Kick-off memo: folding six-rotor crop sprayer

Growers and spray contractors want an aircraft that treats row crops in the morning and orchards in the afternoon, travels in a pickup and needs no tools in the field. We are a components maker with our own lines and tooling, and want a complete product to keep them busy: 20,000 aircraft a year. Processes and suppliers are open.

What it must do:

- Carry 30 litres (30 kg) of liquid and hover fully loaded for 0.13 h on one charge.
- Weigh no more than 36.5 kg with battery and empty tank.
- Spray at least 6 L/min at 3 bar through the size 01 flat-fan tips (ISO 8169) that growers already stock.
- Treat both field crops and tree crowns. The change between them is made by hand on the ground.
- Stay within 3.2 m across and 3.0 m long when open. Folded, be no wider than 900 mm, to fit between a pickup's wheel arches. One person folds it.
- Bear 250 N of lift at any one rotor in a gust, and a 50 N sideways knock at any nozzle, without damage.
- Take a battery that is swapped by hand and suits our customers' 7.2 kW chargers for 51.8 V packs.

It lives in spray mist, fertiliser, dust and wash-down water. Flight electronics, battery, speed controllers and sensors must meet IP67. Motors may get wet if they drain.

The mechanical parts, without battery, motors and electronics, should cost no more than $1,200 per aircraft. Contractors buy several at once and compare prices, so spend money only where the flying or the spraying needs it.

Please come back with a layout, the load cases, and an honest list of what misses these targets.

The designer's answer:

**What 30 litres and 0.13 hours ask for**

At the mass limit the aircraft takes off at 66.5 kg. My estimate for this design is 40.5 kg dry, so I size for 70.5 kg, or 692 N. That is 115 N per rotor in hover. Each rotor can pull 185 N, which gives 6 × 185 / 692 = 1.6 times the weight. A gust takes one rotor to 250 N, and that sizes the arms.

The charger fixes 51.8 V, so the pack has 14 cells in series. At 29 Ah it holds 1.5 kWh, and its cells weigh 14 × 0.64 = 9.0 kg.

**Rotors as large as the hinges allow**

A 965 mm rotor sweeps 0.73 m². Momentum theory gives 0.92 kW per rotor at 115 N. With half the electrical power lost in blade, motor and controller, hover takes about 11.1 kW and the pack lasts 0.135 h. Rotors of 800 mm would fold smaller, but need 13.3 kW and last only 0.11 h. Filling the open size allowed with 1.07 m rotors would save a tenth of the power, but the arms would be a tenth longer and load the hinge castings a tenth more.

The closest neighbours are the front and rear rotors on each side, which lean toward each other by 3°. At blade height their axes stand about 1,006 mm apart, which leaves about 40 mm between discs.

Each motor is a bought 100 × 18 mm stator and magnet ring on two 6001 bearings, driving directly. At 77 rpm/V and 89 A it gives 11 N m; the blades need an estimated 9.8 N m at peak thrust. Hover scales to 6.1 N m, just over the 6 N m continuous rating.

**Long arms fold sideways, short arms fold down**

Folding all six arms down would be simplest. But a side rotor stands 749 mm from a hinge that is only 524 mm above the ground. The side arms therefore swing in along the body. Their hinges lean by 8° and 5.5°, so front arms rise and rear arms drop as they fold, and they pass each other. The nose and tail rotors are only 444 mm from their pivots, 540 mm up, so these arms can hang.

The short arms also serve the orchard. Each turns in a neck between level and 27° up, and an 8 mm ball lock pin holds either position. Raised, their rotors give only 89% of their thrust as lift, so hover rises to 120 N per rotor.

**A joint that shows it is shut**

A threaded collar would be cheap, but it can be left half tight. I use a link and a cam lever that goes 8° past centre. The cam squeezes two polyurethane pads by 0.5 mm, which takes up casting scatter. A sprung catch holds the lever, and a Hall switch reports it shut.

In a gust one hinge eye carries an estimated 3.4 kN. The eye is 8.5 mm thick and sees about 30 MPa on its net section before stress concentration. The seat's cheek is worse: 6 mm thick, it would see an estimated 130 MPa against 160 MPa yield for A380. That margin is thin for a casting that keeps the aircraft up, so the side seats' cheeks are 8 mm thick and see about 130 × 6 / 8 = 98 MPa. On the nose and tail arms both eyes share a smaller pull, so their seats keep 6 mm.

**Where the price decides: aluminium arms**

Carbon tube of 50 × 2 mm would be a tenth lighter per metre and stiffer, but costs several times as much. I take 7075-T6 tube, 50 × 1.2 mm. At the socket's mouth the gust gives 250 N × 667 mm = 167 N m, or 76 MPa, and the rotor end rises about 6 mm. Rivet holes at top and bottom can triple the stress to about 235 MPa, against a yield of about 500 MPa. That is acceptable, so the money stays out of the arms.

**A frame without welding**

A welded frame would need straightening and machining after welding. Instead, two sawn 6063 box beams, 25 × 55 × 2 mm, slide onto spigots of two die-cast end frames. Epoxy fills the play in a jig, and M5 screws back it up. At this volume casting tools pay, and the frames' full-depth ribs, screw bosses and spigots come out of the mould. The castings need draft, slides for the spigots and drilling afterwards. Covers are moulded in ASA, spray bars and battery guides in PA6-GF30, and the tank is blown in HDPE. The tank lies on rubber strips on the beams and hangs between them.

**Blades that fold and stay stiff**

At 2,950 rpm a 0.14 kg blade with its centre of mass 215 mm out pulls 2.9 kN. Its 10 mm shoulder bolt is held below by a cast clamp and above by a bridge. The blades are coned by 3°, so the pull balances most of the lift's bending. They are moulded in PPS-GF40, which takes up almost no water. Nylon takes up much more, and softens.

**Sixteen nozzles and a metered dose**

A size 01 tip passes 0.4 L/min at 3 bar, so 6 L/min needs 15; I fit 16. Each side arm carries two on a spray bar, and each short arm four on a swinging carrier. Eight valves switch them.

A centrifugal pump's flow changes with back-pressure. A plunger pump's follows its speed, so it meters the dose. Each of two pumps has two opposed 16 mm plungers with 5 mm stroke: 2 ml per turn, or 4 L/min at 2,000 rpm. At 8 bar a plunger needs 0.8 N/mm² × 201 mm² × 2.5 mm = 0.4 N m, where the driver cuts off.

**Keeping spray out, and the battery quick**

Avionics, battery and controllers sit in cases with cord seals; the two larger ones also have membrane vents. Each controller hangs under its arm near the motor, with fins in the airflow. The power board is too closely tied to the battery socket for a case, so it is coated in silicone and screened by walls in the rear cover.

The battery drops between two guides onto a blade connector with guide pins. Two turn buttons hold it. Power cables run through beams, hinges and tubes, with slack at each fold. Hoses run outside, where they can be replaced.

**Order of work**

Frame and beams are bonded first, then come landing gear, radar, pumps and boards. Arms are built on the bench, pinned on and then given their locks: first the side arms, then, once the tail and lower covers are on, the nose and tail arms. Hood and tank follow, and the battery and its turn buttons come last. The controller's supply and motor leads unplug at the arm.

**Check against the brief**

- Payload: missed in continuous hover. The tank's two parts measure 24.5 and 13.3 litres inside, less about 4 for slopes and recesses, so it holds more than 30 litres. Hovering with it takes the motors just past their continuous rating, so their heat is to be tested. Raised short arms take this to 6.3 N m, and the larger pack will add to it, so motors with a higher rating are needed. Which ones has to be worked out with the pack's weight.
- Mass: missed, an estimated 40.5 kg against 36.5. Carbon arms would save only 0.2 kg; will you accept the excess, and a heavier pack and motors on top?
- Hover time: to be tested with the short arms level, where I expect 0.135 h; missed with them raised, at an estimated 0.128 h. Both run the pack flat. There is no reserve. At 0.13 h level arms would leave 4% of the charge, so the pack must grow until enough is left for the landing that a low cell already sets off. How far has to be worked out together with the motors, as each adds weight that the other must carry.
- Spray rate: 6.4 L/min at 3 bar by nozzle size, from pumps that displace 8. Pump losses are to be tested.
- Field and orchard: the change by hand is met by the pinned tilt, without tools. How well the spray covers tree crowns is to be tested.
- Open size: met, 2.86 m across and 2.70 m long.
- Folded width: about 790 mm in the layout; met.
- Folding by one person: to be tested.
- Gust of 250 N: tubes pass, with about half their yield stress at the rivet holes; hinge seats and roots are to be tested.
- Knock of 50 N: to be tested. At a side arm's outer nozzle it twists the spray bar's open stem with 50 N × 197 mm = 9.9 N m, roughly 75 MPa in shear. Moist PA6-GF30 may not bear that, so the stem needs a closed section first.
- Battery: 51.8 V and hand swap met. Charging at 7.2 kW, or 139 A, is to be tested. That is 4.8 C for 29 Ah cells, which their maker has to confirm.
- IP67: to be tested. The power board relies on its coating. Flow meter, level gauge, upward radar, RTK antennas and the pump motors' drivers are listed without a rating and must be ordered to IP67.
- Draining motors: met. The motors are open, but pockets in their bases face upward and would hold water. Each therefore has a 5 mm drain hole or two through the base's floor, 12 in all, and the water leaves the guard through its four screw holes. With the short arms raised, a little stays in their motors until they are level again.
- Volume: not shown. The 24 clamp halves per aircraft alone make 480,000 a year; mould cavities and tool life have to be worked out.
- Price: not costed, so the $1,200 stays open until the parts are quoted. It decided the arm tubes.

Other points stay open. The blades twist an estimated 2.2° at peak thrust. While the motors are armed the battery switch stays closed, so only fuses guard against a short in the motors' supply. With the 300 A main fuse alone, a short in one arm would cut all six motors. The power board therefore carries a 100 A fuse for each arm, above the 89 A at which a controller cuts back. That it blows before the main fuse is to be tested. All six motors at 185 N would draw about 11.1 kW × 1.6^1.5 = 22.5 kW, or 434 A; how long the main fuse and battery plug, both for 300 A, bear it must be worked out. There is no separate wired emergency stop. Instead the pilot's remote control has a guarded stop key. The aircraft's radio passes it straight to the speed controllers, which cut the motors without the flight computer; it reaches only as far as the radio does. What the controllers do when the link fails must be settled before release. The model below doesn't have the larger pack, the stronger motors and the closed spray bar stems yet, and they hold up its release.

design.py (build123d, millimetres) builds the pieces and their assembly, and ends with product, the parts list, where each made piece names the folder of its shop programs. Its other words: bodies: what moves as one, the first standing still; joins: how the copies of a body hold; joints: a tree, each at 0 in the pose drawn; stops: copies that meet at the end of a range; followers: pushed along until they touch; springs: their two ends; cables: drawn only; order: each copy with the way it comes from, and how far; show: about six seconds of the product at work; bends: pressed aside as the other moves; carries: the load of its use; yearly: how many are made in a year; spec: the ratings, loads, sizes and flows of such a product; drives: what moves each axis; tools: tool points with their payload; balances: it walks, flies, swims or balances. Part 1 of 5:

FILE: design.py
"""Folding six-rotor crop sprayer, 30 litres, with orchard arms. The nose points to -x."""
import math
from functools import cache

from build123d import *

# ---------------------------------------------------------------- sizes
DRAFT = 1.5  # castings and mouldings
PITCH = {3: 0.5, 4: 0.7, 5: 0.8, 6: 1, 8: 1.25, 10: 1.5}
CLEAR = {3: 3.4, 4: 4.5, 5: 5.5, 6: 6.6, 8: 9}
SKIN = 2  # wall of the covers
SQUEEZED = 0.8  # of its thickness is left to a rubber seal; it is drawn free
CORD, CORD_GROOVE, CORD_OUT, COLLAR_GAP = 1.5, (1.8, 1), 0.85, 1.2  # a lid's sealing cord, its groove and its place on the rim; the room for a seal round a socket
SECTION_R = 1  # corners of the box sections
BREATHER, BREATHER_HOLE = (19, 12, 0.6), 4

# Frame
BEAM_END, BEAM_IN, BEAM_OUT, BEAM_LOW, BEAM_TOP, BEAM_WALL = 212, 190, 215, 504, 559, 2
BEAM_Y, BEAM_Z = (BEAM_IN + BEAM_OUT) / 2, (BEAM_LOW + BEAM_TOP) / 2
SLEEVE = 8  # a sleeve round each through screw keeps the beam from being crushed
SPIGOT_WALL, SPIGOT_LAND = 3, 8  # a spigot of the frame is bonded into each end of a beam, in a jig
SPIGOT_PLAY, GLUE_GAP, BEAM_HOLE = 1, 0.15, 6  # epoxy paste fills the play that extrusion and casting need; the gap is small on the face that the screws draw on
BEAM_SCREWS = [(191, 547), (177, 516), (205, 516)]  # x, z: through leg socket and beam into the spigot
FRAME_START, FRAME_END, FRAME_WALL, FRAME_FLOOR, PAD_WALL = 168, 335, 2.5, 2, 6.5
DECK_Z, DECK_RIM = 492, 566  # front frame, a tub: underside and rim
ROOF_Z, ROOF_RIM = 560, 482  # rear frame, open below: top and rim
BAY_END, BAY_Y = 263, 142  # the battery's well
CROSS_RIB, NECK_RIB, RIB_T, RIB_DRAFT = 256.5, 53, 2.2, 0.6  # ribs of the frames' whole depth carry the arms' moments to the beams
ROOF_WINDOW = (249, 172)  # for the cables

# Arms: x along the arm, from the stop faces
TUBE_D = 50
TUBE_WALL, TUBE_START, TUBE_PAST = 1.2, 13, 24  # the tube ends TUBE_PAST beyond the motor's axis, flush with its clamp
SIDE_ROOT, SIDE_SWEEP, SIDE_REACH = (260, 256, 524), 19.7, 733
SIDE_RISE = {-1: 0.8, 1: 0}  # front and rear arms
SIDE_CANT = 3  # the side rotors lean toward the middle
HINGE_SKEW, HINGE_ROLL = 8, 5.5  # a side hinge leans so that front arms fold upward and rear arms downward
END_PIVOT, END_TILT, END_REACH = (425, 540), 27, 428
STEM_BACK, CONTROLLER_BACK = 207, 126  # the two clamps, from the motor's axis
SIDE_CLIPS, END_CLIPS = (100, 450), (104,)

# Hinge and lock: z toward the lock, y along the pivot
PIVOT, PIVOT_D, BUSH_D, BUSH_L = (-16, -20), 8, 10, 9.5  # bushes
LUG_R, LUG_T = 12, 8.5  # one eye carries a side arm's lift, 3.4 kN in a gust
PIVOT_SHANK, PIVOT_THREAD, PIVOT_WASHER = 7.99, 13, 1.6  # the thread runs out under the washer
SEAT_L, SEAT_W, SEAT_TOP, SEAT_LOW, SEAT_ROOM, SEAT_BASE = 40, 62, 30, -32.4, 50, 6  # the base takes that lift from the cheek to its screws
SIDE_SEAT_W = 66  # a side seat has thicker cheeks for that lift; a nose or tail seat fits between those of its neck
SEAT_SCREWS = [(side * 17, z) for side in (1, -1) for z in (17, -22)]
TILT_PIN, TILT_GRIP, TILT_FREE, TILT_AWAY = (-9, 31), 75, 85, 270  # the pin through neck and seat: its place from the pivot, its grip, the pull that frees it, and that which takes it past the hood
LUG_FACE, ROOT_FLANGE, ROOT_L, ROOT_D, RIVET_X = 23.5, 4.5, 66, 57, 45
LOCK_Z, LINK_PIN, CAM_PIN, LOCK_PIN_D, LINK_T = 37, -14, 22.5, 5, 4
CAM_R, CAM_THROW, CAM_PAST, LEVER_TIP = 6.5, 2, 8, 74  # shut, the cam stands CAM_PAST degrees past centre
CATCH_SCREW_Z, CATCH_T, NOSE_LOW = 47.3, 0.9, 31
MAGNET, MAGNET_AT, SENSOR, SENSOR_Z, SENSOR_HOLE, SENSOR_GROMMET = (4, 3), (58, 6.6, 33), (15, 6, 3.4), 27.2, (9.5, 35), 3  # a Hall switch on the root sees a magnet in the shut lever
PAD, PAD_Y, PAD_SQUEEZE = (3, 4, 9), 6, 0.5  # the cam squeezes two pads, which take up the castings' scatter
NECK_Y, NECK_IN = 36, 31.1
NECK_SCREWS = [(side * 44, z) for side in (1, -1) for z in (-14, 42)]  # from the pivot
FOLD_SIDE, FOLD_END = {-1: 107.5, 1: 110}, 92.7
LEVER_FREE, LEVER_OPEN, LINK_OPEN = 81, 85.2, 22
BLADE_SWING, BLADE_LEAN, BLADE_TUCK, BLADE_TOE = (-100.8, 100.8), 66, {-1: -6, 1: 19}, 100

# Motor: z from the tube's axis
STATOR_D, STATOR_H, STATOR_BORE, STATOR_Z = 100, 18, 60, 44
BELL_D, BELL_TOP, RING_Z, RING_TOP, RING_BORE = 109, 70, 41, 63, 105
BASE_Z, BASE_D, BASE_TOP, SHAFT_D, BEARING_D, BEARING_W = 30, 84, 62, 12, 28, 8
BEARING_Z = (33, BASE_TOP - BEARING_W)
MOTOR_SCREWS = [(i * 18, j * 30) for i in (1, -1) for j in (1, -1)]
HUB_SCREWS = [(i * 12, j * 12) for i in (1, -1) for j in (1, -1)]
CLAMP_GAP, CAP_LOW, GUARD_SCREW = 0.5, -12, (-46, 7.6)
GUARD_BOSS, GUARD_SLEEVE = 33.3, 7  # the guard's screws come tight on sleeves in the foam

# Propeller, 38 x 20 inches
ROTOR_R, BLADE_PIVOT, BLADE_ROOT_T, BLADE_ROOT_D, BLADE_BOLT, WASHER_T = 482.5, 45, 8, 32, 10, 0.5
BLADE_CONE = 3  # as lift and spin set the blade; it keeps a sagging tip clear of the covers
BLADE_FLUTES, BLADE_SKIN = (19.5, 68, 2.2, 5.4, 1.2), 3.4  # five flutes core the underside of the thick neck: from, to, width, pitch, spread; and the skin over them
CLAMP_TOP, BRIDGE_T, DISC_GAP, SPRING_GAP = 79.5, 4, 0.8, 0.6  # the gaps are the fitted heights of a disc spring and a wave washer
BLADE_Z = CLAMP_TOP + WASHER_T + BLADE_ROOT_T / 2
BRIDGE_Z = CLAMP_TOP + 2 * WASHER_T + BLADE_ROOT_T
# from the pivot: station, leading edge, trailing edge, pitch angle, thickness
BLADE_ROWS = [(14, 14.5, -14.5, 0, 7.2), (22, 15, -16, 1, 7.2), (34, 17, -21, 9, 6.7), (50, 21, -33, 19, 5.5), (70, 24, -50, 25, 4.5), (90, 25, -61, 26, 4.5), (110, 25, -62, 25, 4.5), (140, 24, -57, 23, 4.5),
              (190, 22, -49, 19, 4.2), (250, 20, -40, 15.5, 3.8), (310, 18, -32, 13, 3.4), (370, 15, -24, 11, 3), (410, 12, -20, 10, 2.6), (ROTOR_R - BLADE_PIVOT, 7, -19, 9.5, 2)]

# Tube clamps, speed controller and spray gear: z from the tube's axis
CLAMP_W, CLAMP_SCREW_X, CLAMP_SCREW_Z, CLAMP_LOW, TONGUE_T = 38, 12, 32, -38, 4
ESC_X, ESC_W, ESC_RIM, ESC_LOW, ESC_FLOOR = (-54, 57), 66, -41, -59, 2
ESC_SCREWS = [(x, side * (ESC_W / 2 - 5)) for x in (-49, 52) for side in (1, -1)]
ESC_BOARD_SCREWS = [(-25, 9), (40, 25.5), (40, -25.5)]  # they draw the board down on its pad
BAR_Z, BAR_NOZZLES, BAR_T, NOZZLE_TAB, VALVE_Z = -240, (-118, 197), 10, 21, -172
STEM_W, STEM_T, STEM_PIVOT, CARRIER_Z, FORK_X, FORK_NOZZLE, FORK_Z, FORK_VALVE = 25, 15, -64, -222, 110, 75, -379, -311
CARRIER_SWING, STEM_TAIL, HANGER_W, HANGER_GAP = 126, 20, 36.4, 1.3  # swung so far, a carrier clears the folded side arms
CHANNEL_WALL, STEM_WALL = 2.5, 1.2
CAP_TWIST = 29  # the bayonet of a nozzle cap

# Landing gear: a skid lies in a plane that leans in; a leg runs up that plane from the skid's corner
SKID_Y, SKID_Z, SKID_LEAN, SKID_CORNER, SKID_BEND, LEG_ANGLE = 255, 23, 6.1, 400, 62, 24
LEG_D, SKID_WALL, LEG_WALL, LEG_JOINT, LEG_TOP, SOCKET_LOW, SLEEVE_D = 28, 1.5, 1.5, 197, 518, 469, 34
FOOT_X, FOOT_L, COUPLING_L, COUPLING_BOLT = 278, 50, 84, 24
STRUT_D, STRUT_WALL, STRUT_START, STRUT_GAP, STRUT_SOCKET = 20, 0.8, 18, 22, 46
STRUT_PEG = 38
RADAR_D, RADAR_LOW = 70, 97
RADAR_SCREWS = [(27, 0), (-27, 0), (0, 25), (0, -25)]
HOLDER_X = {-1: -156, 1: BEAM_SCREWS[0][0]}

# Tank
TANK_WALL, TANK_SEAT, TANK_TOP, TANK_LOW, TANK_MID = 3, 560, 674, 276, -7
FILLER, FILLER_LEAN, FILLER_D, CAP_D = (-154.5, 679), 33, 112, 130
FILLER_PITCH, FILLER_THREAD, THREAD_Z, NECK_TOP = 5, (1.8, 1.3), 8.5, 17  # a 30 degree thread of one turn, blown on the neck: its depth and crest, and where it starts
GAUGE_Y, GAUGE_SOCKET, GAUGE_PLUG_L, LEAD_CLIP = 135, (-11, 0, 24), 40, (-112, 5)  # the clip: its x, and the lead's height in it
PORT_D, PORT_FLANGE = 26, 2  # gauge and outlet sit in rubber grommets
OUTLET = (-132, 294)
TANK_SCREWS = [(x, side * 196.5) for x in (-84, 70) for side in (1, -1)]
TANK_BOSS, TANK_STRIP = 10, (130, 8, 195)  # a blind boss is welded in for each screw; the weight lies on two rubber strips: length, width, y

# Covers
HOOD_LOW, SHOULDER_Z, HOOD_PULL, NOTCH_X, NOTCH_Z = 470, 599, 20, 298, 568
ANTENNA, ANTENNA_Z = (-240, 158), 622
HOOD_SCREWS = [(x, side * 92) for x in (-192, -244) for side in (1, -1)]
BELLY_LOW, BELLY_SCREWS = 420, [(x, side * y) for x, y in ((-188, 125), (-280, 43)) for side in (1, -1)]
TAIL_LOW, TAIL_SCREWS, TRAY_SCREWS = 484, [(294, side * 152) for side in (1, -1)], [(282, side * 100) for side in (1, -1)]

# Under the covers
PUMP, PUMP_BOX, PUMP_WALL, PUMP_L, PUMP_SCREW = (-280, 92), 45, 4, 64, 25
PLUNGER_D, PLUNGER_L, PUMP_THROW, CAM_BEARING, HEAD_SCREW, HEAD_PORT, HEAD_END = 16, 31, 2.5, 24, 13, 51, 59
METER_X, METER_SCREW = -200, 30
DAMPER, DAMPER_Y, DAMPER_OUT = (24, 25, 42), 17.5, (20, 21)  # on the suction side of each pump: size, y, and its outlets' reach and y
RADIO, RADIO_SIZE, RADIO_EAR = (-220, -150), (44, 52, 16), 27
CASE_X, CASE_SIZE, CASE_LOW, CASE_TOP = -218, (66, 198), 497, 524.5
CASE_SCREWS = [(CASE_X + i * 18, j * 106) for i in (1, -1) for j in (1, -1)]
FLIGHT_BOARD, FLIGHT_Z, FLIGHT_SCREWS = (56, 168), 505, [(i * 22, j * 78) for i in (1, -1) for j in (1, -1)]
POWER_Z, POWER_SCREWS, SOCKET_X = 564, [(x, side * y) for x, y in ((274, 126), (316, 52)) for side in (1, -1)], 285
IMU_X, IMU_WEIGHT, IMU_T, GEL, GEL_AT = -15, (25, 25, 6), 1, 5, 9  # the inertial unit, 32 g, floats on four cubes of gel: 13 Hz sideways, 23 Hz upright
BOARD_T, POWER_T, BLADE_YS, BLADE_SLOT, SIGNAL_XS = 1.6, 2, (-27, -16, 16, 27), (16, 2), (-4.5, -1.5, 1.5, 4.5)

# Battery
PACK_X, PACK_SIZE, PACK_LOW, PACK_RIM, PACK_TOP, PACK_WALL = 206, (104, 262), 358, 578, 604, 2.5
CELL, CELLS = (90, 17, 200), 14
CELL_FOAM, CELL_GAP, END_PLATE, STRAP, STRAP_ZS = 0.8, 0.6, (91, 2, 5), (16, 0.5), (40, 100, 160)  # straps draw two plates onto the stack, with foam on every face
CELL_LOW, STACK = PACK_LOW + PACK_WALL, CELLS * (CELL[1] + CELL_GAP) + CELL_GAP
CELL_TOP = CELL_LOW + CELL[2]
PACK_FRONT, PACK_EAR = 153, 6.6  # the lid's front edge, and the ears on it
PACK_EARS = [(PACK_FRONT - 2.2, y) for y in (-70, 0, 70)]
PACK_SCREWS = [(x, side * y) for x, y in ((PACK_X - 40, 137), (PACK_X + 40, 137), (274, 52)) for side in (1, -1)]
GUIDE_SCREWS, LATCH_Y, LATCH_Z, LATCH_T, LATCH_PIN = [(x, 156) for x in (190, 222)], 160, PACK_RIM + 0.3, 4.5, 8

# ---------------------------------------------------------------- sketches and features
SIDES = (1, -1)
PLANES = {"x": (Plane.YZ, 1), "y": (Plane.XZ, -1), "z": (Plane.XY, 1)}  # sketches lie in (y, z), (x, z) and (x, y)


def sin(degrees):
    return math.sin(math.radians(degrees))


def cos(degrees):
    return math.cos(math.radians(degrees))


def tan(degrees):
    return math.tan(math.radians(degrees))


def polar(radius, angle, x=0, y=0):
    return x + radius * cos(angle), y + radius * sin(angle)


def outline(*corners, r=0):
    """A closed sketch through corners (u, v) or (u, v, radius); r rounds those that name no radius."""
    points, runs = [Vector(c[0], c[1]) for c in corners], []
    for k, p in enumerate(points):
        radius = corners[k][2] if len(corners[k]) > 2 else r
        a, b = (points[k - 1] - p).normalized(), (points[(k + 1) % len(points)] - p).normalized()
        half = a.get_angle(b) / 2
        back = radius / tan(half)
        runs.append((p + a * back, p + (a + b).normalized() * (radius / sin(half) - radius), p + b * back) if radius else (p,))
    edges = []
    for run, following in zip(runs, runs[1:] + runs[:1]):
        if len(run) == 3:
            edges.append(Edge.make_three_point_arc(*run))
        if (following[0] - run[-1]).length > 1e-6:
            edges.append(Edge.make_line(run[-1], following[0]))
    return Face(Wire(edges))


def rect(u0, u1, v0, v1, r=0):
    return outline((u0, v0), (u1, v0), (u1, v1), (u0, v1), r=r)


def tile(width, height, r=0, u=0, v=0):
    return rect(u - width / 2, u + width / 2, v - height / 2, v + height / 2, r)


def disc(d, u=0, v=0):
    return Face(Wire.make_circle(d / 2, Plane((u, v, 0))))


def slot(a, b, width):
    """A round-ended bar from centre a to centre b."""
    a, b = Vector(a), Vector(b)
    return Pos((a + b) / 2) * Rot(0, 0, math.degrees(math.atan2((b - a).Y, (b - a).X))) * tile((b - a).length + width, width, width / 2)


def hexagon(flats):
    return outline(*[polar(flats / 2 / cos(30), a) for a in range(0, 360, 60)])


def both(*half):
    """The corners of an outline that is symmetric about its first axis."""
    return [*half, *[(c[0], -c[1], *c[2:]) for c in reversed(half) if c[1]]]


def prism(sketch, start, end, along="z", draft=DRAFT, at=Location()):
    """The sketch, drawn at level start on that axis, extruded to level end and narrowing by the draft."""
    plane, way = PLANES[along]
    solid = Solid.extrude(sketch, (0, 0, way * (end - start)))
    if draft:
        walls = [f for f in solid.faces() if abs(f.normal_at().Z) < 0.5]
        solid = solid.draft(walls, Plane(z_dir=(0, 0, way * (end - start)), origin=(0, 0, 0)), draft)
    return at * plane.offset(way * start).location * solid


def listed(sketches):
    return sketches if isinstance(sketches, list) else [sketches]


def pad(sketches, start, end, along="z", draft=DRAFT, at=Location()):
    add([prism(s, start, end, along, draft, at) for s in listed(sketches)])


def pocket(sketches, start, end, along="z", draft=DRAFT, at=Location()):
    add([prism(s, start, end, along, draft, at) for s in listed(sketches)], mode=Mode.SUBTRACT)


def pad_both(sketches, reach, along="z", draft=DRAFT, middle=0, at=Location()):
    """A pad to each side of a parting plane."""
    add([prism(s, middle, middle + side * reach, along, draft, at) for s in listed(sketches) for side in SIDES])


def channel(sketch, half, wall=CHANNEL_WALL):
    """A moulded section along y, open toward +y."""
    pad_both(sketch, half, "y", 1)
    pocket(Face(sketch.outer_wire().offset_2d(-wall, Kind.INTERSECTION)), half, wall - half, "y", 1)


def spin(*profile, r=0, at=Location(), mode=Mode.ADD):
    """Revolves a half section of (radius, height) corners about the z axis of at."""
    revolve(at * Plane.XZ.location * outline(*profile, r=r), Axis(at), mode=mode)


def frame_at(origin, z, x=None):
    return Plane(origin=origin, x_dir=x, z_dir=z).location


def point(place, x=0, y=0, z=0):
    return tuple(round(v, 4) for v in (place * Pos(x, y, z)).position)


def heading(place, x=0, y=0, z=0):
    return tuple(round(v, 6) for v in (Location((0, 0, 0), place.orientation) * Pos(Vector(x, y, z).normalized())).position)


def hole(at, along, d, depth, **words):
    """A drilled hole; words: ream, countersink, tap and tap_depth."""
    return dict(at=tuple(at), along=tuple(along), d=d, depth=depth, **words)


def tapped(at, along, size, depth, through=False):
    """A tapped hole with depth of full thread."""
    pitch = PITCH[size]
    reach = depth + 2.2 * pitch * through
    return hole(at, along, round(size - pitch, 1), reach + (0.5 if through else 2) * pitch, tap=size, tap_depth=reach, length=depth)


def drill(holes):
    tools = []
    for h in holes:
        r, tip = h.get("ream", h["d"]) / 2, h["d"] / 2 / tan(59)
        mouth = [(h["tap"] / 2, 0), (h["tap"] / 2, h["tap_depth"]), (r, h["tap_depth"])] if "tap" in h else [(r, 0)]
        if "countersink" in h:
            mouth[:1] = [(h["countersink"] / 2, 0), (mouth[0][0], h["countersink"] / 2 - mouth[0][0])]
        section = Plane.XZ.location * outline((0, -1), (mouth[0][0], -1), *mouth, (r, h["depth"]), (0, h["depth"] + tip))
        tools.append(frame_at(h["at"], h["along"]) * Solid.revolve(section, 360, Axis.Z))
    add(tools, mode=Mode.SUBTRACT)


def threads(holes):
    """The tapped holes of a piece, as the product lists them."""
    return [{"male": False, "d": h["tap"], "pitch": PITCH[h["tap"]], "from": h["at"], "to": tuple(Vector(h["at"]) + Vector(h["along"]).normalized() * h["length"])} for h in holes if "tap" in h]


def band(sketch, offset, width):
    """A strip of that width round a sketch, its middle so far outside."""
    inner, outer = (Face(sketch.outer_wire().offset_2d(offset + side * width / 2)) for side in (-1, 1))
    return outer - inner


def hull(facets, radius, inset=0):
    """A body within facets (point, outward normal), mirrored about y = 0, all its edges rounded; inset gives the room inside a wall."""
    solid = Solid.make_box(3000, 3000, 3000, Plane((-1500, -1500, -1500)))
    for (x, y, z), (i, j, k) in facets:
        for side in SIDES if j else (1,):
            normal = Vector(i, side * j, k).normalized()
            solid = solid.split(Plane(Vector(x, side * y, z) - normal * radius, z_dir=normal), Keep.BOTTOM)
    return solid.offset_3d([], radius - inset, kind=Kind.ARC) if radius > inset else solid


# ---------------------------------------------------------------- covers
HOOD_AXIS = frame_at((0, 0, 0), (-sin(HOOD_PULL), 0, cos(HOOD_PULL)), (cos(HOOD_PULL), 0, sin(HOOD_PULL)))  # the way the hood leaves its mould
HOOD_GATE = (-399.5, 22, 610.7)


@cache
def hood_body(inset):
    ends = [((-130, 0, 0), (1, 0, 0)), ((0, 0, HOOD_LOW - 30), (0, 0, -1))]
    with BuildPart() as body:
        add(hull([*ends, ((0, 0, SHOULDER_Z), (0, 0, 1)), ((0, 150, SHOULDER_Z), (0, 24, 62)), ((-328, 50, SHOULDER_Z), (-46, 9, 76)), ((-403, 45, 500), (-1, 0.11, 0)),
                  ((-300, 217, 500), (-0.02, 1, 0.04)), ((-385, 200, 550), (-1, 1, 1.1))], 13, inset))
        add(hull([*ends, ((-408, 0, 612), (-0.03, 0, 1)), ((-410, 0, 610), (-1, 0, -0.07)), ((-400, 40, 612), (-0.03, 1, 0.5)), ((-410, 44, 540), (-1, 0.62, -0.03)), (HOOD_GATE, heading(HOOD_AXIS, z=1))], 12, inset))
        for side in SIDES:
            # the scoops in the front face
            face = frame_at((-394, side * 128, 511), (-1, side * 0.11, 0), (0, 0, 1))
            scoop = [(Pos(x, 0, z - inset * 1.1) * tile(h, w)).wire() for x, z, h, w in ((2, 3, 84, 150), (-8, -8, 14, 84))]
            add(face * Solid.make_loft(scoop, True), mode=Mode.SUBTRACT)
            spin((0, 575), (43 - inset * 1.1, 575), (22 - inset * 0.65, ANTENNA_Z - inset, 4 - inset), (0, ANTENNA_Z - inset), at=Pos(ANTENNA[0], side * ANTENNA[1]))
    return body.part


def hood_edges():
    """What is trimmed off the hood: its open back and bottom, the notches over the arm seats, and the arch for the nose arm and its lock."""
    return [prism(outline((-450, HOOD_LOW), (-NOTCH_X - 6, HOOD_LOW), (-NOTCH_X, NOTCH_Z, 10), (-FRAME_START - 6, NOTCH_Z), (-FRAME_START - 6, 660), (-100, 660), (-100, 400), (-450, 400)), -250, 250, "y", 0),
            prism(outline((-43, 440), (43, 440), (41, 600, 16), (-41, 600, 16)), -450, -380, "x", 0),
            prism(outline(*both((-60, 14), (0, 13, 5))), -22, 30, draft=0, at=Pos(-391, 0, 606) * HOOD_AXIS)]


SKY_RADAR_AT = frame_at((-218, 0, 612 + 0.03 * 190), (-0.03, 0, 1), (1, 0, 0.03))
HOOD_HOLES = [*[hole((x, y, SHOULDER_Z), (0, 0, -1), CLEAR[4], 5) for x, y in HOOD_SCREWS], *[hole((ANTENNA[0], side * ANTENNA[1], ANTENNA_Z), (0, 0, -1), 10.5, 4) for side in SIDES],
              *[hole((-218, side * 92, SHOULDER_Z), (0, 0, -1), 25, 4) for side in SIDES], hole(point(SKY_RADAR_AT, z=1), heading(SKY_RADAR_AT, z=-1), 10.5, 6)]


def make_hood(drilled=True):
    with BuildPart() as hood:
        add(hood_body(0))
        add(hood_body(SKIN), mode=Mode.SUBTRACT)
        add(hood_edges(), mode=Mode.SUBTRACT)
        if drilled:
            drill(HOOD_HOLES)
    return hood.part


def make_grille():
    """Ribbed cap over a vent of the hood."""
    with BuildPart() as grille:
        pad(tile(80, 54, 6), 0, 6, draft=8)
        pocket(tile(75, 49, 4), 0, 4, draft=8)
        pad([disc(10, x - CASE_X) for x, _ in HOOD_SCREWS[::2]], 4.5, 0)
        pad([tile(34, 2.5, 1, 0, y) for y in range(-18, 19, 9)], 6, 8)
        pocket([tile(32, 2, 0.8, 0, y + 4.5) for y in range(-18, 18, 9)], 7, 3, draft=0)
        pocket([disc(CLEAR[4], x - CASE_X) for x, _ in HOOD_SCREWS[::2]], 7, -1, draft=0)
        pocket([disc(8, x - CASE_X) for x, _ in HOOD_SCREWS[::2]], 7, 3.5, draft=0)
    return grille.part


def well_room(x, y, floor, top, d=13):
    return prism(disc(d + 2 * (top - floor) * tan(DRAFT), x, y), floor, top - 3).fuse(prism(disc(CLEAR[4], x, y), top - 4, top, draft=0))


def well(x, y, floor, top, d=13):
    """A hollow post that rises from a cover's floor; the screw's head lies inside its top."""
    pad(disc(d + 2 * SKIN + 2 * (top - floor) * tan(DRAFT), x, y), floor + 1, top)
    add(well_room(x, y, floor, top, d), mode=Mode.SUBTRACT)


@cache
def belly_body(inset):
    return hull([((0, 0, BELLY_LOW), (0, 0, -1)), ((0, 0, 530), (0, 0, 1)), ((-170, 0, HOOD_LOW), (1, 0, -0.1)), ((-401, 45, HOOD_LOW), (-1, 0.11, -0.54)),
                 ((-300, 212, HOOD_LOW), (0, 1, -1.05)), ((-300, 210, HOOD_LOW), (0.42, 1, -0.1))], 10, inset)


CAMERA, CAMERA_SCREW, TRAY_LOW = (64, 22, 36), 20, 456  # width, height, depth
CAMERA_AT = {-1: (-362, BELLY_LOW + 12), 1: (313, TRAY_LOW + SKIN)}


def make_belly():
    """Lower cover of the nose, round the pumps."""
    with BuildPart() as belly:
        add(belly_body(0))
        add(belly_body(SKIN), mode=Mode.SUBTRACT)
        pocket(rect(-450, -100, -300, 300), HOOD_LOW - 0.5, 560, draft=0)
        for x, y in BELLY_SCREWS:
            well(x, y, BELLY_LOW, DECK_Z)
        pocket([tile(34, 4, 1.5, x, side * y) for x in (-240, -280) for y in range(56, 141, 12) for side in SIDES], BELLY_LOW - 0.5, BELLY_LOW + 3, draft=0)  # vents
        pocket(outline((-CAMERA[0] / 2 - 1.5, HOOD_LOW), (-CAMERA[0] / 2 - 0.3, BELLY_LOW + 12, 3), (CAMERA[0] / 2 + 0.3, BELLY_LOW + 12, 3), (CAMERA[0] / 2 + 1.5, HOOD_LOW)), -420, -375, "x", 0)
        pocket(disc(18, METER_X - 6), BELLY_LOW - 0.5, BELLY_LOW + 3, draft=0)  # for the suction hose
        for side in SIDES:
            well(CAMERA_AT[-1][0], side * CAMERA_SCREW, BELLY_LOW, CAMERA_AT[-1][1], 9)  # carries the camera
    return belly.part


@cache
def tail_body(inset):
    ends = [((200, 0, 0), (-1, 0, 0)), ((0, 0, TAIL_LOW - 30), (0, 0, -1))]
    with BuildPart() as body:
        add(hull([*ends, ((0, 0, SHOULDER_Z), (0, 0, 1)), ((0, 160, SHOULDER_Z), (0, 16, 55)), ((0, 217, 500), (0, 1, 0.04)), ((352, 70, 500), (1, 0.17, 0.04)), ((318, 215, 500), (1, 1, 0.06))], 13, inset))
        add(hull([*ends, ((0, 0, 612), (0, 0, 1)), ((360, 0, 500), (1, 0, 0.025)), ((0, 76, 612), (0, 1, 0.5)), ((359, 56, 500), (1, 0.9, 0.04))], 12, inset))
    return body.part


BAY_EDGE, BAY_WALL_LOW = [(BAY_END + 1, 148), (BAY_END + 1, 62), (312, 56)], 572


def tail_edges():
    """What is trimmed off the rear cover: front and bottom, notches over the arm seats, the battery's bay and the arch for the tail arm."""
    return [prism(outline((400, TAIL_LOW), (NOTCH_X + 4, TAIL_LOW), (NOTCH_X, NOTCH_Z, 10), (234, NOTCH_Z), (232, 660), (150, 660), (150, 400), (400, 400)), -250, 250, "y", 0),
            prism(outline(*both((200, BAY_EDGE[0][1]), (*BAY_EDGE[0], 6), (*BAY_EDGE[1], 6), (*BAY_EDGE[2], 8))), 640, 570, draft=0),
            prism(outline((-39.5, 440), (39.5, 440), (38, 596, 15), (-38, 596, 15)), 400, 340, "x", 0)]


def bay_walls():
    """They hang behind the bay's edge and keep spray off the power board's plugs"""
    (x0, y0), (_, y1), (x2, y2) = BAY_EDGE
    near, far = 0.4, 0.4 + SKIN
    plan = [(x0 + near, y0 - 4), (x0 + near, y1 + near, 5.6), (x2 - 6, y2 + near + 0.8), (x2 - 6, y2 + far + 0.8), (x0 + far, y1 + far, 3.6), (x0 + far, y0 - 4)]
    above_board = prism(outline((x0, ROOF_Z + 0.5), (x0 + 3, ROOF_Z + 0.5), (x0 + 3.5, BAY_WALL_LOW), (x2, BAY_WALL_LOW), (x2, 620), (x0, 620)), -200, 200, "y", 0)
    return [prism(outline(*[(c[0], side * c[1], *c[2:]) for c in plan]), 612, ROOF_Z, draft=0.5) & above_board & tail_body(SKIN / 2) for side in SIDES]


def make_tail_cover():
    with BuildPart() as cover:
        add(tail_body(0))
        add(tail_body(SKIN), mode=Mode.SUBTRACT)
        add(tail_edges(), mode=Mode.SUBTRACT)
        add(bay_walls())
        pad([disc(7.6, x, y) for x, y in TAIL_SCREWS], SHOULDER_Z - 1, ROOF_Z, draft=0.5)
        pocket([disc(PILOT, x, y) for x, y in TAIL_SCREWS], ROOF_Z, ROOF_Z + 32, draft=0.5)
    return cover.part


def tray_body(w):
    return prism(outline(*both((BAY_END - 1 + w, 205 - w, 10), (304, 205 - w, 12), (325 - w, 190, 12), (350 - w, 60, 20))), ROOF_RIM, TRAY_LOW + w, draft=12)


def make_tail_tray():
    """Lower cover of the tail; it carries the rear camera."""
    with BuildPart() as tray:
        add(tray_body(0))
        add(tray_body(SKIN), mode=Mode.SUBTRACT)
        for x, y in TRAY_SCREWS:
            well(x, y, TRAY_LOW, ROOF_Z - 7, 9)
        pocket(outline((-CAMERA[0] / 2 - 1, ROOF_RIM + 1), (-CAMERA[0] / 2 - 0.3, TRAY_LOW + SKIN), (CAMERA[0] / 2 + 0.3, TRAY_LOW + SKIN), (CAMERA[0] / 2 + 1, ROOF_RIM + 1)), 360, 335, "x", 0)
        pocket([disc(CLEAR[4], CAMERA_AT[1][0], side * CAMERA_SCREW) for side in SIDES], TRAY_LOW - 1, TRAY_LOW + 3, draft=0)
    return tray.part


# ---------------------------------------------------------------- tank
FILLER_AT = frame_at((TANK_MID, *FILLER), (0, -sin(FILLER_LEAN), cos(FILLER_LEAN)), (1, 0, 0))
OUTLET_AT = frame_at((OUTLET[0], 0, OUTLET[1]), (-1, 0, -1), (-1, 0, 1))
TANK_PANELS = [(-170, -94, 466, 520), (-170, -94, 385, 432), (28, 110, 466, 520), (28, 110, 385, 432)]


def filler_thread(play=0, turn=0):
    """One turn of the neck's ridge, or with play of the cap's groove; it starts where the tank's mould parts."""
    depth, crest = FILLER_THREAD
    tip, z = FILLER_D / 2 + depth + play, THREAD_Z + turn * FILLER_PITCH
    flank = [(tip - run, crest / 2 + play + run * tan(15)) for run in (0, depth + 0.6)]
    section = Plane.XZ.location * outline(*[(r, z + half) for r, half in flank], *[(r, z - half) for r, half in reversed(flank)])
    return Rot(0, 0, 90) * Solid.sweep(section, Wire([Edge.make_helix(FILLER_PITCH, FILLER_PITCH, tip, (0, 0, z))]), is_frenet=True)


@cache
def tank_body(inset):
    with BuildPart() as body:
        add(hull([((0, 0, TANK_SEAT), (0, 0, -1)), ((0, 0, TANK_TOP), (0, 0, 1)), ((-158, 0, 600), (-1, 0, 0)), ((145, 0, 600), (1, 0, 0)), ((0, 210, 600), (0, 1, 0)),
                  ((0, 210, 608), (0, 1, 0.72)), ((-104, 210, 600), (-1, 1, 0)), ((88, 210, 600), (1, 1, 0)), ((-158, 0, 652), (-1, 0, 1)), ((145, 0, 652), (1, 0, 1)),
                  ((-104, 210, 604), (-1, 1.25, 0.9)), ((88, 210, 604), (1, 1.25, 0.9))], 10, inset))
        neck = FILLER_D / 2 - inset
        spin((0, -55), (neck + 7, -55), (neck + 4, -2 - inset * 0.4, 4), (neck, 2 - inset * 0.4, 3), (neck, NECK_TOP + inset), (0, NECK_TOP + inset), at=FILLER_AT)
        fillet(body.edges(Select.NEW), 0.8 + inset)
        spin((0, 660), (27 - inset, 660), (26 - inset, TANK_TOP + 8 - inset, 4 - inset), (0, TANK_TOP + 8 - inset), at=Pos(TANK_MID, GAUGE_Y))
        fillet(body.edges(Select.NEW), 2 + inset)
        add(hull([((0, 0, 600), (0, 0, 1)), ((-154, 0, 400), (-1, 0, 0)), ((0, 0, TANK_LOW), (0, 0, -1)), ((92, 0, 400), (1, 0, 0)), ((-31, 183, 400), (0, 1, 0)),
                  ((0, 183, 313), (0, 0.26, -1)), ((-154, 0, 316), (-1, 0, -1)), ((92, 0, 316), (1, 0, -1)), ((-154, 183, 515), (-1, 1, 0.8))], 16, inset))
        fillet(body.edges(Select.NEW), 2 + inset)
        for side in SIDES:
            dents = [prism(rect(x0, x1, z0, z1, 8), side * 184, side * 179.5, "y", 35) for x0, x1, z0, z1 in [*TANK_PANELS, (-46, -16, 368, 520)]]
            grip = prism(outline((-78, 530), (42, 530), (29, 588, 12), (-65, 588, 12)), side * 214, side * 201, "y", 35)
            notch = prism(rect(-92, 92, TANK_TOP - 32, 720, 30), TANK_MID + side * 156, TANK_MID + side * 114, "x", 20)
            notch = notch.fillet(6, notch.faces().sort_by(Axis.X)[0 if side > 0 else -1].edges())
            add([dent.offset_3d([], inset, kind=Kind.ARC) if inset else dent for dent in (*dents, grip, notch)], mode=Mode.SUBTRACT)
        if not inset:
            add(FILLER_AT * filler_thread())
    return body.part


TANK_HOLES = [hole((TANK_MID, GAUGE_Y, TANK_TOP + 9), (0, 0, -1), PORT_D, 8), hole(point(OUTLET_AT, z=1), heading(OUTLET_AT, z=-1), PORT_D, 8),
              *[hole((x, y, TANK_SEAT - 1), (0, 0, 1), TANK_BOSS, 6) for x, y in TANK_SCREWS]]


def make_tank(drilled=True):
    with BuildPart() as tank:
        add(tank_body(0))
        add(tank_body(TANK_WALL), mode=Mode.SUBTRACT)
        if drilled:
            drill(TANK_HOLES)
    return tank.part


# ---------------------------------------------------------------- motor pod and propeller
# level, inboard end, outboard end, half width, inboard and outboard corner radius
GUARD_ROWS = [(38, -60, 54, 54, 35, 53), (27, -63, 60.5, 60.5, 43, 60), (15, -64.3, 60, 59, 41, 58), (-4, -65, 58, 44, 16, 42), (-30, -65, 54, 40, 11, 32), (-42, -63.5, 41, 38.5, 10, 26), (-46, -60, 33, 35.5, 8, 22)]
WHIP_X = 14


def guard_room():
    """For the motor's base, the clamp on the tube, and the loop of the cables."""
    return prism(disc(BASE_D + 10), 39, 20).fuse(prism(outline(*both((-55, 36.2, 6), (26, 36.8, 6), (44, 14, 10))), 39, CAP_LOW - 1, draft=0.7), prism(rect(-54, 42, -24, 24, 10), CAP_LOW, -40),
                                                *[prism(slot((x, y), (x, y / 2), 10.5), CAP_LOW, -40, draft=0.7) for x, y in MOTOR_SCREWS])


def make_guard():
    with BuildPart() as guard:
        loft([Pos(0, 0, z) * outline(*both((x0, y, r0), (x1, y, r1))) for z, x0, x1, y, r0, r1 in GUARD_ROWS], ruled=True)
        add(guard_room(), mode=Mode.SUBTRACT)
        pocket(disc(TUBE_D + 1.5), -70, -50, "x", 1)
        pocket(rect(-19, 19, -38, -10, 5), -70, -50, "x", 1)  # for the cables
        pocket([disc(9.5, x, y) for x, y in MOTOR_SCREWS], -47, CAP_LOW, draft=0)
        pocket(disc(10, WHIP_X), -47, -39, draft=0)
        for side in SIDES:
            add(prism(tile(80, 20, 0, -14, side * 48), -47, -12, draft=3) & prism(rect(-42, 10, -60, -14, 12), side * 60, side * 30, "y", 0), mode=Mode.SUBTRACT)  # the flats on its flanks
            pocket(disc(7, *GUARD_SCREW), side * 60, side * 30, "y", 0)
            pocket(disc(9, *GUARD_SCREW), side * 60, side * (GUARD_BOSS + GUARD_SLEEVE), "y", 0)
    return guard.part


def blade_section(x, lead, trail, pitch, thick, hand, reach=0):
    """An aerofoil with blunt edges; with reach, the steel below its chord."""
    chord = (lead - trail) / cos(pitch)
    lift = max(x - 20, 0) * tan(BLADE_CONE)
    at = lambda s, h: Vector(x, hand * (lead - s * chord * cos(pitch) - h * sin(pitch)), lift + lead * tan(pitch) * 0.95 - s * chord * sin(pitch) + h * cos(pitch))
    if reach:
        a, b = at(-0.1, 0), at(1.1, 0)
        return Wire.make_polygon([Vector(x, hand * reach, a.Z), a, b, Vector(x, -hand * reach, b.Z), Vector(x, -hand * reach, -reach), Vector(x, hand * reach, -reach)])
    edge, upper = 0.6 + 0.6 * max(thick - 4.5, 0), 0.5 + 0.25 * min(pitch / 9, 1)
    shape = ((0, 0), (0.1, 0.72), (0.32, 1), (0.65, 0.68), (1, 0))
    top, low = ([at(s, way * (edge + h * share * (thick - 2 * edge))) for s, h in shape] for way, share in ((1, upper), (-1, 1 - upper)))
    steps = [s for s, _ in shape]
    return Wire([Edge.make_spline(top, parameters=steps), Edge.make_line(top[-1], low[-1]), Edge.make_spline(low, parameters=steps), Edge.make_line(low[0], top[0])])


def blade_flutes(hand):
    start, end, width, pitch, spread = BLADE_FLUTES
    under_skin = Pos(0, 0, -BLADE_SKIN) * Solid.make_loft([blade_section(*row, hand) for row in BLADE_ROWS])
    return [prism(slot((start, k * pitch), (end, k * pitch * spread), width), 12, -14, draft=-0.6) & under_skin for k in range(-2, 3)]


def make_blade(hand=1):
    root = outline(*both((-15.2, 3, 2), (-10.4, 12.4, 9), (1, BLADE_ROOT_D / 2, 12), (17, BLADE_ROOT_D / 2, 3)))
    coring = Face(root.outer_wire().offset_2d(-2.4)) - disc(BLADE_BOLT + 5.4) - tile(40, 2) - tile(2, 40)
    with BuildPart() as blade:
        loft([Face(blade_section(*row, hand)) for row in BLADE_ROWS])
        add(blade_flutes(hand), mode=Mode.SUBTRACT)
        pad_both(root, BLADE_ROOT_T / 2)
        for side in SIDES:
            pocket(list(coring.faces()), side * BLADE_ROOT_T / 2, side * 1.3, draft=0)
        pocket(disc(BLADE_BOLT + 0.2), -5, 5, draft=0)
    return blade.part


MOTOR_BASE_HOLES = [tapped((x, y, BASE_Z), (0, 0, 1), 5, 9.5, True) for x, y in MOTOR_SCREWS]
BEARING_SEAT = BEARING_D - 0.02
LEAD_HOLE, LEAD_SLOT, GATE_FLAT = (35.3, 0), (5.6, 14.8, 2.5), 0.8  # base and bell have a flat where they are gated


def make_motor_base(stock=0):
    """Carries the stator and both bearings; stock is what the lathe takes off."""
    seat, bore, lean = STATOR_BORE / 2 + stock, BEARING_SEAT / 2 - stock, 0.5 * bool(stock)
    low, high, edge = BEARING_Z[0] + BEARING_W, BEARING_Z[1], 0.5
    with BuildPart() as base:
        spin((bore, BASE_Z), (BASE_D / 2, BASE_Z), (BASE_D / 2 - 0.2, BASE_Z + 8), (BASE_D / 2 - 3, BASE_Z + 8), (BASE_D / 2 - 3.3, BASE_Z + 2.5), (32.4, BASE_Z + 2.5), (32, STATOR_Z + stock), (seat + lean, STATOR_Z + stock),
             (seat, BASE_TOP - edge), (seat - 0.5, BASE_TOP), (27.6, BASE_TOP), (26.8, BASE_Z + 2.5), (18, BASE_Z + 2.5), (17, BASE_TOP), (bore + 0.5, BASE_TOP), (bore, BASE_TOP - edge), (bore - lean, high + stock), (12.3, high + stock), (12, low - stock), (bore - lean, low - stock))
        with PolarLocations(0, 6):
            add(prism(rect(16.5, 28.5, -1.3, 1.3), BASE_Z + 2, 52, draft=1))
        pad([disc(10, x, y) for x, y in MOTOR_SCREWS], BASE_Z + 2, BASE_Z + 9.5)
        pocket(rect(-50, GATE_FLAT - BASE_D / 2, -15, 15), BASE_Z + 9, BASE_Z, draft=1)
        pocket(tile(*LEAD_SLOT, LEAD_HOLE[0]), BASE_Z + 3, BASE_Z - 1, draft=0)  # for the phase leads
        pocket([disc(5, *polar(r, a)) for r in (24, 35.5) for a in range(30, 360, 60)], BASE_Z + 3, BASE_Z - 1)  # drains, between the ribs and between the bosses
        if stock:
            pocket([disc(3.4, x, y) for x, y in MOTOR_SCREWS], BASE_Z, BASE_Z + 10)
        else:
            drill(MOTOR_BASE_HOLES)
    return base.part


BELL_HOLES = [tapped((x, y, BELL_TOP), (0, 0, -1), 4, 6.5, True) for x, y in HUB_SCREWS]


def bell_vents():
    return [Rot(0, 0, a) * prism(rect(48, 56, -8, 8), RING_TOP - 3, RING_TOP + 1.5, draft=3) for a in range(15, 360, 30)]


def make_bell(stock=0):
    rim, spigot, bore = BELL_D / 2, RING_BORE / 2 - 0.05 + stock, SHAFT_D / 2 - stock
    with BuildPart() as bell:
        spin((bore, BELL_TOP), (30, BELL_TOP), (rim - 0.2, 67, 1), (rim, RING_TOP - stock), (spigot, RING_TOP - stock), (spigot - stock / 5, RING_TOP - 2.2), (spigot - 0.3, RING_TOP - 2.5), (50.2, RING_TOP - 2.5), (50, 65.2), (29, 67.6), (10.5, 67.6), (10.2, BASE_TOP + 1),
             (8.2, BASE_TOP + 1), (8, BASE_TOP), (bore - stock / 2, BASE_TOP))
        pad([disc(8.6, x, y) for x, y in HUB_SCREWS], 68, BELL_TOP - 6.5)
        pocket(rect(rim - GATE_FLAT / 2, 60, -10, 10), BELL_TOP, RING_TOP - 1, draft=1)  # flat for the gate
        add(bell_vents(), mode=Mode.SUBTRACT)
        if not stock:
            drill(BELL_HOLES)
    return bell.part


SHAFT_PRESS, SHAFT_LOW, POST_TOP, GROOVE = 0.03, BASE_Z + 0.5, BRIDGE_Z - 1, (11.5, 1.1)  # the groove takes a DIN 471 12 x 1 circlip
SHAFT_PROFILE = [(4, POST_TOP), (4.5, POST_TOP - 0.5), (4.5, BELL_TOP + 9), (8, BELL_TOP + 5.5), (8, BELL_TOP), ((SHAFT_D + SHAFT_PRESS) / 2, BELL_TOP), ((SHAFT_D + SHAFT_PRESS) / 2, BASE_TOP + 0.5), (SHAFT_D / 2, BASE_TOP),
                 (SHAFT_D / 2, BEARING_Z[0]), (GROOVE[0] / 2, BEARING_Z[0]), (GROOVE[0] / 2, BEARING_Z[0] - GROOVE[1]), (SHAFT_D / 2, BEARING_Z[0] - GROOVE[1]), (SHAFT_D / 2, SHAFT_LOW + 0.4), (SHAFT_D / 2 - 0.4, SHAFT_LOW)]


def make_motor_shaft():
    with BuildPart() as shaft:
        spin((0, POST_TOP), *SHAFT_PROFILE, (0, SHAFT_LOW))
    return shaft.part


def make_stator():
    with BuildPart() as stator:
        pad(disc(STATOR_D), STATOR_Z, STATOR_Z + STATOR_H, draft=0)
        with PolarLocations(41.5, 18):
            add(prism(tile(13, 11, 3), STATOR_Z - 3, STATOR_Z + STATOR_H + 2, draft=0))  # the coils
        pocket(disc(STATOR_BORE + 0.05), 30, 70, draft=0)
    return stator.part


def make_magnet_ring():
    with BuildPart() as ring:
        spin((BELL_D / 2, RING_Z), (BELL_D / 2, RING_TOP), (RING_BORE / 2, RING_TOP), (RING_BORE / 2, RING_TOP - 3), (STATOR_D / 2 + 0.6, RING_TOP - 3), (STATOR_D / 2 + 0.6, STATOR_Z), (RING_BORE / 2, STATOR_Z), (RING_BORE / 2, RING_Z))
    return ring.part


SADDLE_HOLES = [tapped((GUARD_SCREW[0], side * 33, GUARD_SCREW[1]), (0, -side, 0), 4, 9, True) for side in SIDES]  # the screws run on into the tube

def saddle(side):
    """Half of the clamp on the tube's end, with a column for each motor screw."""
    face, shell = side * CLAMP_GAP, TUBE_D / 2 + 2.5
    add(Rot(0, 90, 0) * Pos(0, 0, -52) * Solid.make_cylinder(shell, 76) & prism(rect(-52, 24, -40, 40), face, side * 40))
    pad(rect(-52, 24, -35.3, 35.3, 4), face, side * 4)
    pad([slot((x, y), (x, y * 0.75), 10.5) for x, y in MOTOR_SCREWS], face, BASE_Z if side > 0 else CAP_LOW)


def make_motor_saddle(drilled=True):
    with BuildPart() as mount:
        saddle(1)
        pad([tile(3, 50, 0, x) for x in (-18, 18)], 10, BASE_Z)
        pad([tile(8, 10, 2, GUARD_SCREW[0], side * 28.4) for side in SIDES], CLAMP_GAP, 12)
        pocket(disc(TUBE_D), -60, 30, "x", 0)
        pocket([disc(6.6, x, y) for x, y in MOTOR_SCREWS], CLAMP_GAP, BASE_Z + 1, draft=1)
        if drilled:
            drill(SADDLE_HOLES)
    return mount.part


def make_motor_cap():
    with BuildPart() as cap:
        saddle(-1)
        pocket(disc(TUBE_D), -60, 30, "x", 0)
        pocket([disc(6.1, x, y) for x, y in MOTOR_SCREWS], -CLAMP_GAP, CAP_LOW - 1)
    return cap.part


BOLT_SEAT = 1  # the cone under the blade bolt's shoulder beds on the whole floor of this seat; a disc spring presses the blade with 215 N
CLAMP_HOLES = [*[hole((side * BLADE_PIVOT, 0, CLAMP_TOP), (0, 0, -1), BLADE_BOLT, BOLT_SEAT) for side in SIDES], *[tapped((side * BLADE_PIVOT, 0, CLAMP_TOP), (0, 0, -1), 6, CLAMP_TOP - BELL_TOP, True) for side in SIDES],
               hole((0, 0, CLAMP_TOP), (0, 0, -1), 16, 11)]
HUB_Z = BELL_TOP + 5.5


def make_blade_clamp(drilled=True):
    with BuildPart() as clamp:
        pad(outline(*both((-BLADE_PIVOT - 14, 4, 3), (-BLADE_PIVOT - 8, 13, 8), (-26, 13, 6), (-15, 21, 8), (15, 21, 8), (26, 13, 6), (BLADE_PIVOT + 8, 13, 8), (BLADE_PIVOT + 14, 4, 3))), BELL_TOP, HUB_Z)
        pad([disc(23, side * BLADE_PIVOT) for side in SIDES], HUB_Z - 1, CLAMP_TOP)
        pocket([disc(19.4, side * BLADE_PIVOT) - disc(15, side * BLADE_PIVOT) for side in SIDES], CLAMP_TOP, HUB_Z)
        pad([tile(5, 16, 1.5, side * 25.2) for side in SIDES], HUB_Z - 1, BRIDGE_Z - 0.5)  # stops for the blades
        pocket([disc(CLEAR[4] + 0.3, x, y) for x, y in HUB_SCREWS], BELL_TOP, HUB_Z + 1)
        pocket(disc(15), BELL_TOP, HUB_Z + 1)
        if drilled:
            drill(CLAMP_HOLES)
    return clamp.part


BRIDGE_PLAN = [(-BLADE_PIVOT - 15, 15, 15), (-BLADE_PIVOT + 14, 15, 10), (-16, 9, 10), (16, 9, 10), (BLADE_PIVOT - 14, 15, 10), (BLADE_PIVOT + 15, 15, 15)]


BRIDGE_HOLES = [hole((side * BLADE_PIVOT, 0, BRIDGE_Z + BRIDGE_T), (0, 0, -1), BLADE_BOLT - 0.2, BRIDGE_T + 1, ream=BLADE_BOLT + 0.02, countersink=BLADE_BOLT + 0.6) for side in SIDES]


def make_blade_bridge():
    """Ties the two bolts together, so that each is in double shear."""
    with BuildPart() as bridge:
        pad(outline(*both(*BRIDGE_PLAN)), BRIDGE_Z, BRIDGE_Z + BRIDGE_T, draft=0)
        drill(BRIDGE_HOLES)
    return bridge.part


BOLT_SHOULDER, BOLT_THREAD, BOLT_HEAD = BRIDGE_Z + BRIDGE_T + DISC_GAP - CLAMP_TOP + BOLT_SEAT, 8.2, (17, 3.2)
BOLT_SHANK, BOLT_CONE = BLADE_BOLT / 2 - 0.015, (BLADE_BOLT / 2 - 3) / tan(59)


def make_blade_bolt():
    with BuildPart() as bolt:
        spin((0, BOLT_HEAD[1]), (BOLT_HEAD[0] / 2, BOLT_HEAD[1], 1.5), (BOLT_HEAD[0] / 2, 0), (BOLT_SHANK, 0), (BOLT_SHANK, -BOLT_SHOULDER), (3, -BOLT_SHOULDER - BOLT_CONE), (3, -BOLT_SHOULDER - BOLT_THREAD), (0, -BOLT_SHOULDER - BOLT_THREAD))
        pocket(hexagon(5), BOLT_HEAD[1], 0, draft=0)
    return bolt.part


# ---------------------------------------------------------------- hinges, locks and tubes
def reamed(x, z, half, size, fit=0.02):
    """A hole along y through a piece of that half width, with a lead-in at both ends."""
    return [hole((x, half, z), (0, -1, 0), size - 0.2, 2 * half + 2, ream=size + fit, countersink=size + 1), hole((x, -half, z), (0, 1, 0), size - 0.2, 1, countersink=size + 1)]


def seat_holes(tilting):
    holes = [*reamed(*PIVOT, (SEAT_W if tilting else SIDE_SEAT_W) / 2, PIVOT_D), *reamed(LINK_PIN, LOCK_Z, 7.8, LOCK_PIN_D, -0.02)]
    for tilt in (0, END_TILT) if tilting else ():
        x, _, z = point(Pos(PIVOT[0], 0, PIVOT[1]) * Rot(0, tilt, 0), TILT_PIN[0], 0, TILT_PIN[1])
        holes += reamed(x, z, SEAT_W / 2, PIVOT_D, 0.03)
    return holes


def seat_room():
    mouth = prism(rect(-SEAT_ROOM / 2 - 0.7, SEAT_ROOM / 2 + 0.7, -45, SEAT_TOP - 11), 0, -1.5, "x", 30)  # leads the root's lugs in
    floor = SEAT_BASE - SEAT_L
    relief = prism(outline((floor + 1, -27.5), (floor, -27.5), (floor - 1, SEAT_LOW), (floor - 1, -44), (floor + 1, -44)), -LUG_FACE - 0.7, LUG_FACE + 0.7, "y", 0)  # for the lugs' foot, folded
    return prism(rect(-SEAT_ROOM / 2, SEAT_ROOM / 2, -45, SEAT_TOP - 4, 6), 0, floor, "x", 1).fuse(mouth, relief)


def make_seat(tilting=False, drilled=True):
    """The fixed half of a hinge: a channel with the stop face at x = 0, open on the side that the arm folds to."""
    low = PIVOT[1] + PIVOT[0] + 0.2 if tilting else SEAT_LOW  # a nose or tail root folds until it lies on this edge
    half = (SEAT_W if tilting else SIDE_SEAT_W) / 2
    section = outline((-half, low, 0.5), (half, low, 0.5), (half, SEAT_TOP, 10), (-half, SEAT_TOP, 10))
    ear = prism(outline((LINK_PIN - 9, 27), (LINK_PIN - 5, 43, 4.5), (LINK_PIN + 5, 43, 4.5), (LINK_PIN + 7, 27)), -10, 10, "y", 0)
    with BuildPart() as seat:
        for end in (-SEAT_L, 0):
            pad(section, LINK_PIN, end, "x", 1)
            add([prism(tile(5.6, 24, 0, side * 5, 36), LINK_PIN, LINK_PIN + (end - LINK_PIN) * 0.8, "x", 1) & ear for side in SIDES])
        add(seat_room(), mode=Mode.SUBTRACT)
        pocket(rect(LINK_PIN, 1, -40, PIVOT[1]) - disc(-2 * PIVOT[0] - 0.4, *PIVOT), -40, 40, "y", 0)
        pocket(disc(27), SEAT_BASE - SEAT_L, -SEAT_L - 1, "x")  # for the cables
        if not tilting:
            pocket([disc(CLEAR[5] + 0.3, y, z) for y, z in SEAT_SCREWS], SEAT_BASE - SEAT_L, -SEAT_L - 1, "x")
        if drilled:
            drill(seat_holes(tilting))
    return seat.part


def magnet_at(skew):
    """In the lever, on the side that the socket leans to."""
    return MAGNET_AT[0], math.copysign(MAGNET_AT[1], skew), MAGNET_AT[2]


def sensor_at(skew):
    """On a flat of the socket, under the magnet."""
    x, y, _ = point(Rot(0, 0, -skew), *magnet_at(skew))
    return Rot(0, 0, skew) * Rot(-math.degrees(math.atan2(y, SENSOR_Z + SENSOR[2])), 0, 0) * Pos(round(x, 1), 0, SENSOR_Z) * Rot(0, 1, 0)


def sensor_hole_at(skew):
    """z runs out through the socket's wall, ahead of the tube's end."""
    return Rot(0, 0, skew) * Rot(-math.copysign(SENSOR_HOLE[1], skew), 0, 0) * Pos(SENSOR_HOLE[0], 0, 0)


def root_holes(skew):
    socket, lead = Rot(0, 0, skew), sensor_hole_at(skew)
    return [*reamed(*PIVOT, LUG_FACE, BUSH_D, 0), hole(point(lead, z=30), heading(lead, z=-1), SENSOR_GROMMET, 6),
            *[hole(point(socket, RIVET_X, side * 30), heading(socket, y=-side), 4.1, 7) for side in SIDES]]


CAM_CENTRE = polar(CAM_THROW, 180 - CAM_PAST, CAM_PIN, LOCK_Z)
PAD_X, PAD_TOP = CAM_CENTRE[0] - CAM_R + PAD_SQUEEZE - PAD[0], LOCK_Z + 4


def lug_coring(skew):
    """What a slide takes out of a slanted root's thick lug: a pocket, and most of the bush's seat."""
    side, socket = -math.copysign(1, skew), Rot(0, 0, skew)
    eye, _, _ = point(Rot(0, 0, -skew), PIVOT[0], side * (LUG_FACE - LUG_T / 2), 0)
    return [prism(tile(5.4, 18, 2, -4 + side * 21 * tan(skew), -18.5), side * 45, side * (LUG_FACE - LUG_T + 3), "y", 1, socket),
            prism(disc(BUSH_D - 1.4, round(eye, 1), PIVOT[1]), side * 45, side * (LUG_FACE - LUG_T - 5), "y", 1, socket)]


def make_root(skew=0, drilled=True):
    """The moving half of a hinge. skew turns the tube's socket out of square with the pivot."""
    socket, face = Rot(0, 0, skew), CAM_CENTRE[0] - CAM_R
    with BuildPart() as root:
        pad(disc(ROOT_D + 0.6), -4, ROOT_L, "x", 1, socket)
        pocket(tile(80, 80), 1, -20, "x", 0)
        add(prism(rect(-30, 30, -30.1, SEAT_TOP, 11), -5, 12, "x", 1, socket) & prism(tile(80, 80), 0, ROOT_FLANGE, "x", 0))
        add(prism(rect(-LUG_FACE - 0.5, LUG_FACE + 0.5, PIVOT[1] - LUG_R - 0.4, PIVOT[1], 1), -5, 12, "x", 1, socket) & prism(tile(80, 80), 0, ROOT_FLANGE, "x", 0))  # the lugs' foot
        pad(rect(-4, 4, 24, LOCK_Z - 5), 0, ROOT_FLANGE, "x", 0)  # the link rests here
        pad([tile(7.4, 22, 0, side * 6, 35) for side in SIDES], 0, face + 0.4, "x", 9)
        pocket(rect(PAD_X, face + 5, 29.5, PAD_TOP), -12, 12, "y", 0)  # for the pads; the lip above keeps the cam down
        add(prism(disc(TUBE_D + 1.2), ROOT_L, -2, "x", 0.5, socket) & prism(tile(80, 80), ROOT_FLANGE, 80, "x", 0), mode=Mode.SUBTRACT)
        add([prism(tile(3, 3.4, 0, 0, TUBE_D / 2), TUBE_START, -2, "x", -1, socket * Rot(a, 0, 0)) & prism(tile(80, 80), 1, 20, "x", 0) for a in range(0, 360, 90)])  # the tube stops on these
        pocket(disc(32), -3, ROOT_FLANGE + 4, "x", at=socket)  # for the cables
        pocket(tile(60, 16), 0, 2, draft=0, at=sensor_at(skew) * Pos(30 - SENSOR[0] / 2 - 1, 0, 0))
        tip, low = PIVOT[0] - LUG_R - 0.5, PIVOT[1] - LUG_R
        lug = prism(outline((1, low - 0.3), (tip, low + 0.2, 10.5), (tip, PIVOT[1] + LUG_R - 1, 10.5), (1, -4)), -30, 30, "y", 0)
        for side in SIDES:
            foot, end = (LUG_FACE - LUG_T + more for more in ((-2.9, 1.8) if side * skew < 0 else (-0.3, 0.2)))  # one lug of a slanted root is drafted along the socket
            add(prism(outline((0, side * (LUG_FACE + 0.15)), (tip - 1, side * (LUG_FACE - 0.3)), (tip - 1, side * end), (0, side * foot)), -40, 0, draft=0) & lug)
        if skew:
            add(lug_coring(skew), mode=Mode.SUBTRACT)
        if drilled:
            drill(root_holes(skew))
    return root.part


LINK_PLAN = [(LINK_PIN - 10, 33.2, 1), (LINK_PIN - 4, LOCK_Z - 5, 4), (CAM_PIN + 6, LOCK_Z - 5, 4), (CAM_PIN + 14, NOSE_LOW, 4), (LEVER_TIP - 0.5, NOSE_LOW, 0.6), (LEVER_TIP - 0.5, 38, 0.6), (CAM_PIN + 14, 38, 4), (CAM_PIN + 4, LOCK_Z + 5, 5), (LINK_PIN - 4, LOCK_Z + 5, 5), (LINK_PIN - 10, 38, 2)]
LINK_HOLES = [h for x in (LINK_PIN, CAM_PIN) for h in reamed(x, LOCK_Z, LINK_T / 2, LOCK_PIN_D, 0.03)]


def make_link():
    with BuildPart() as link:
        pad(outline(*LINK_PLAN), -LINK_T / 2, LINK_T / 2, "y", 0)
        drill(LINK_HOLES)
    return link.part


LEVER_HOLES = [*reamed(CAM_PIN, LOCK_Z, 8.1, LOCK_PIN_D, -0.02), tapped((LEVER_TIP, 0, CATCH_SCREW_Z), (-1, 0, 0), 3, 8, True)]
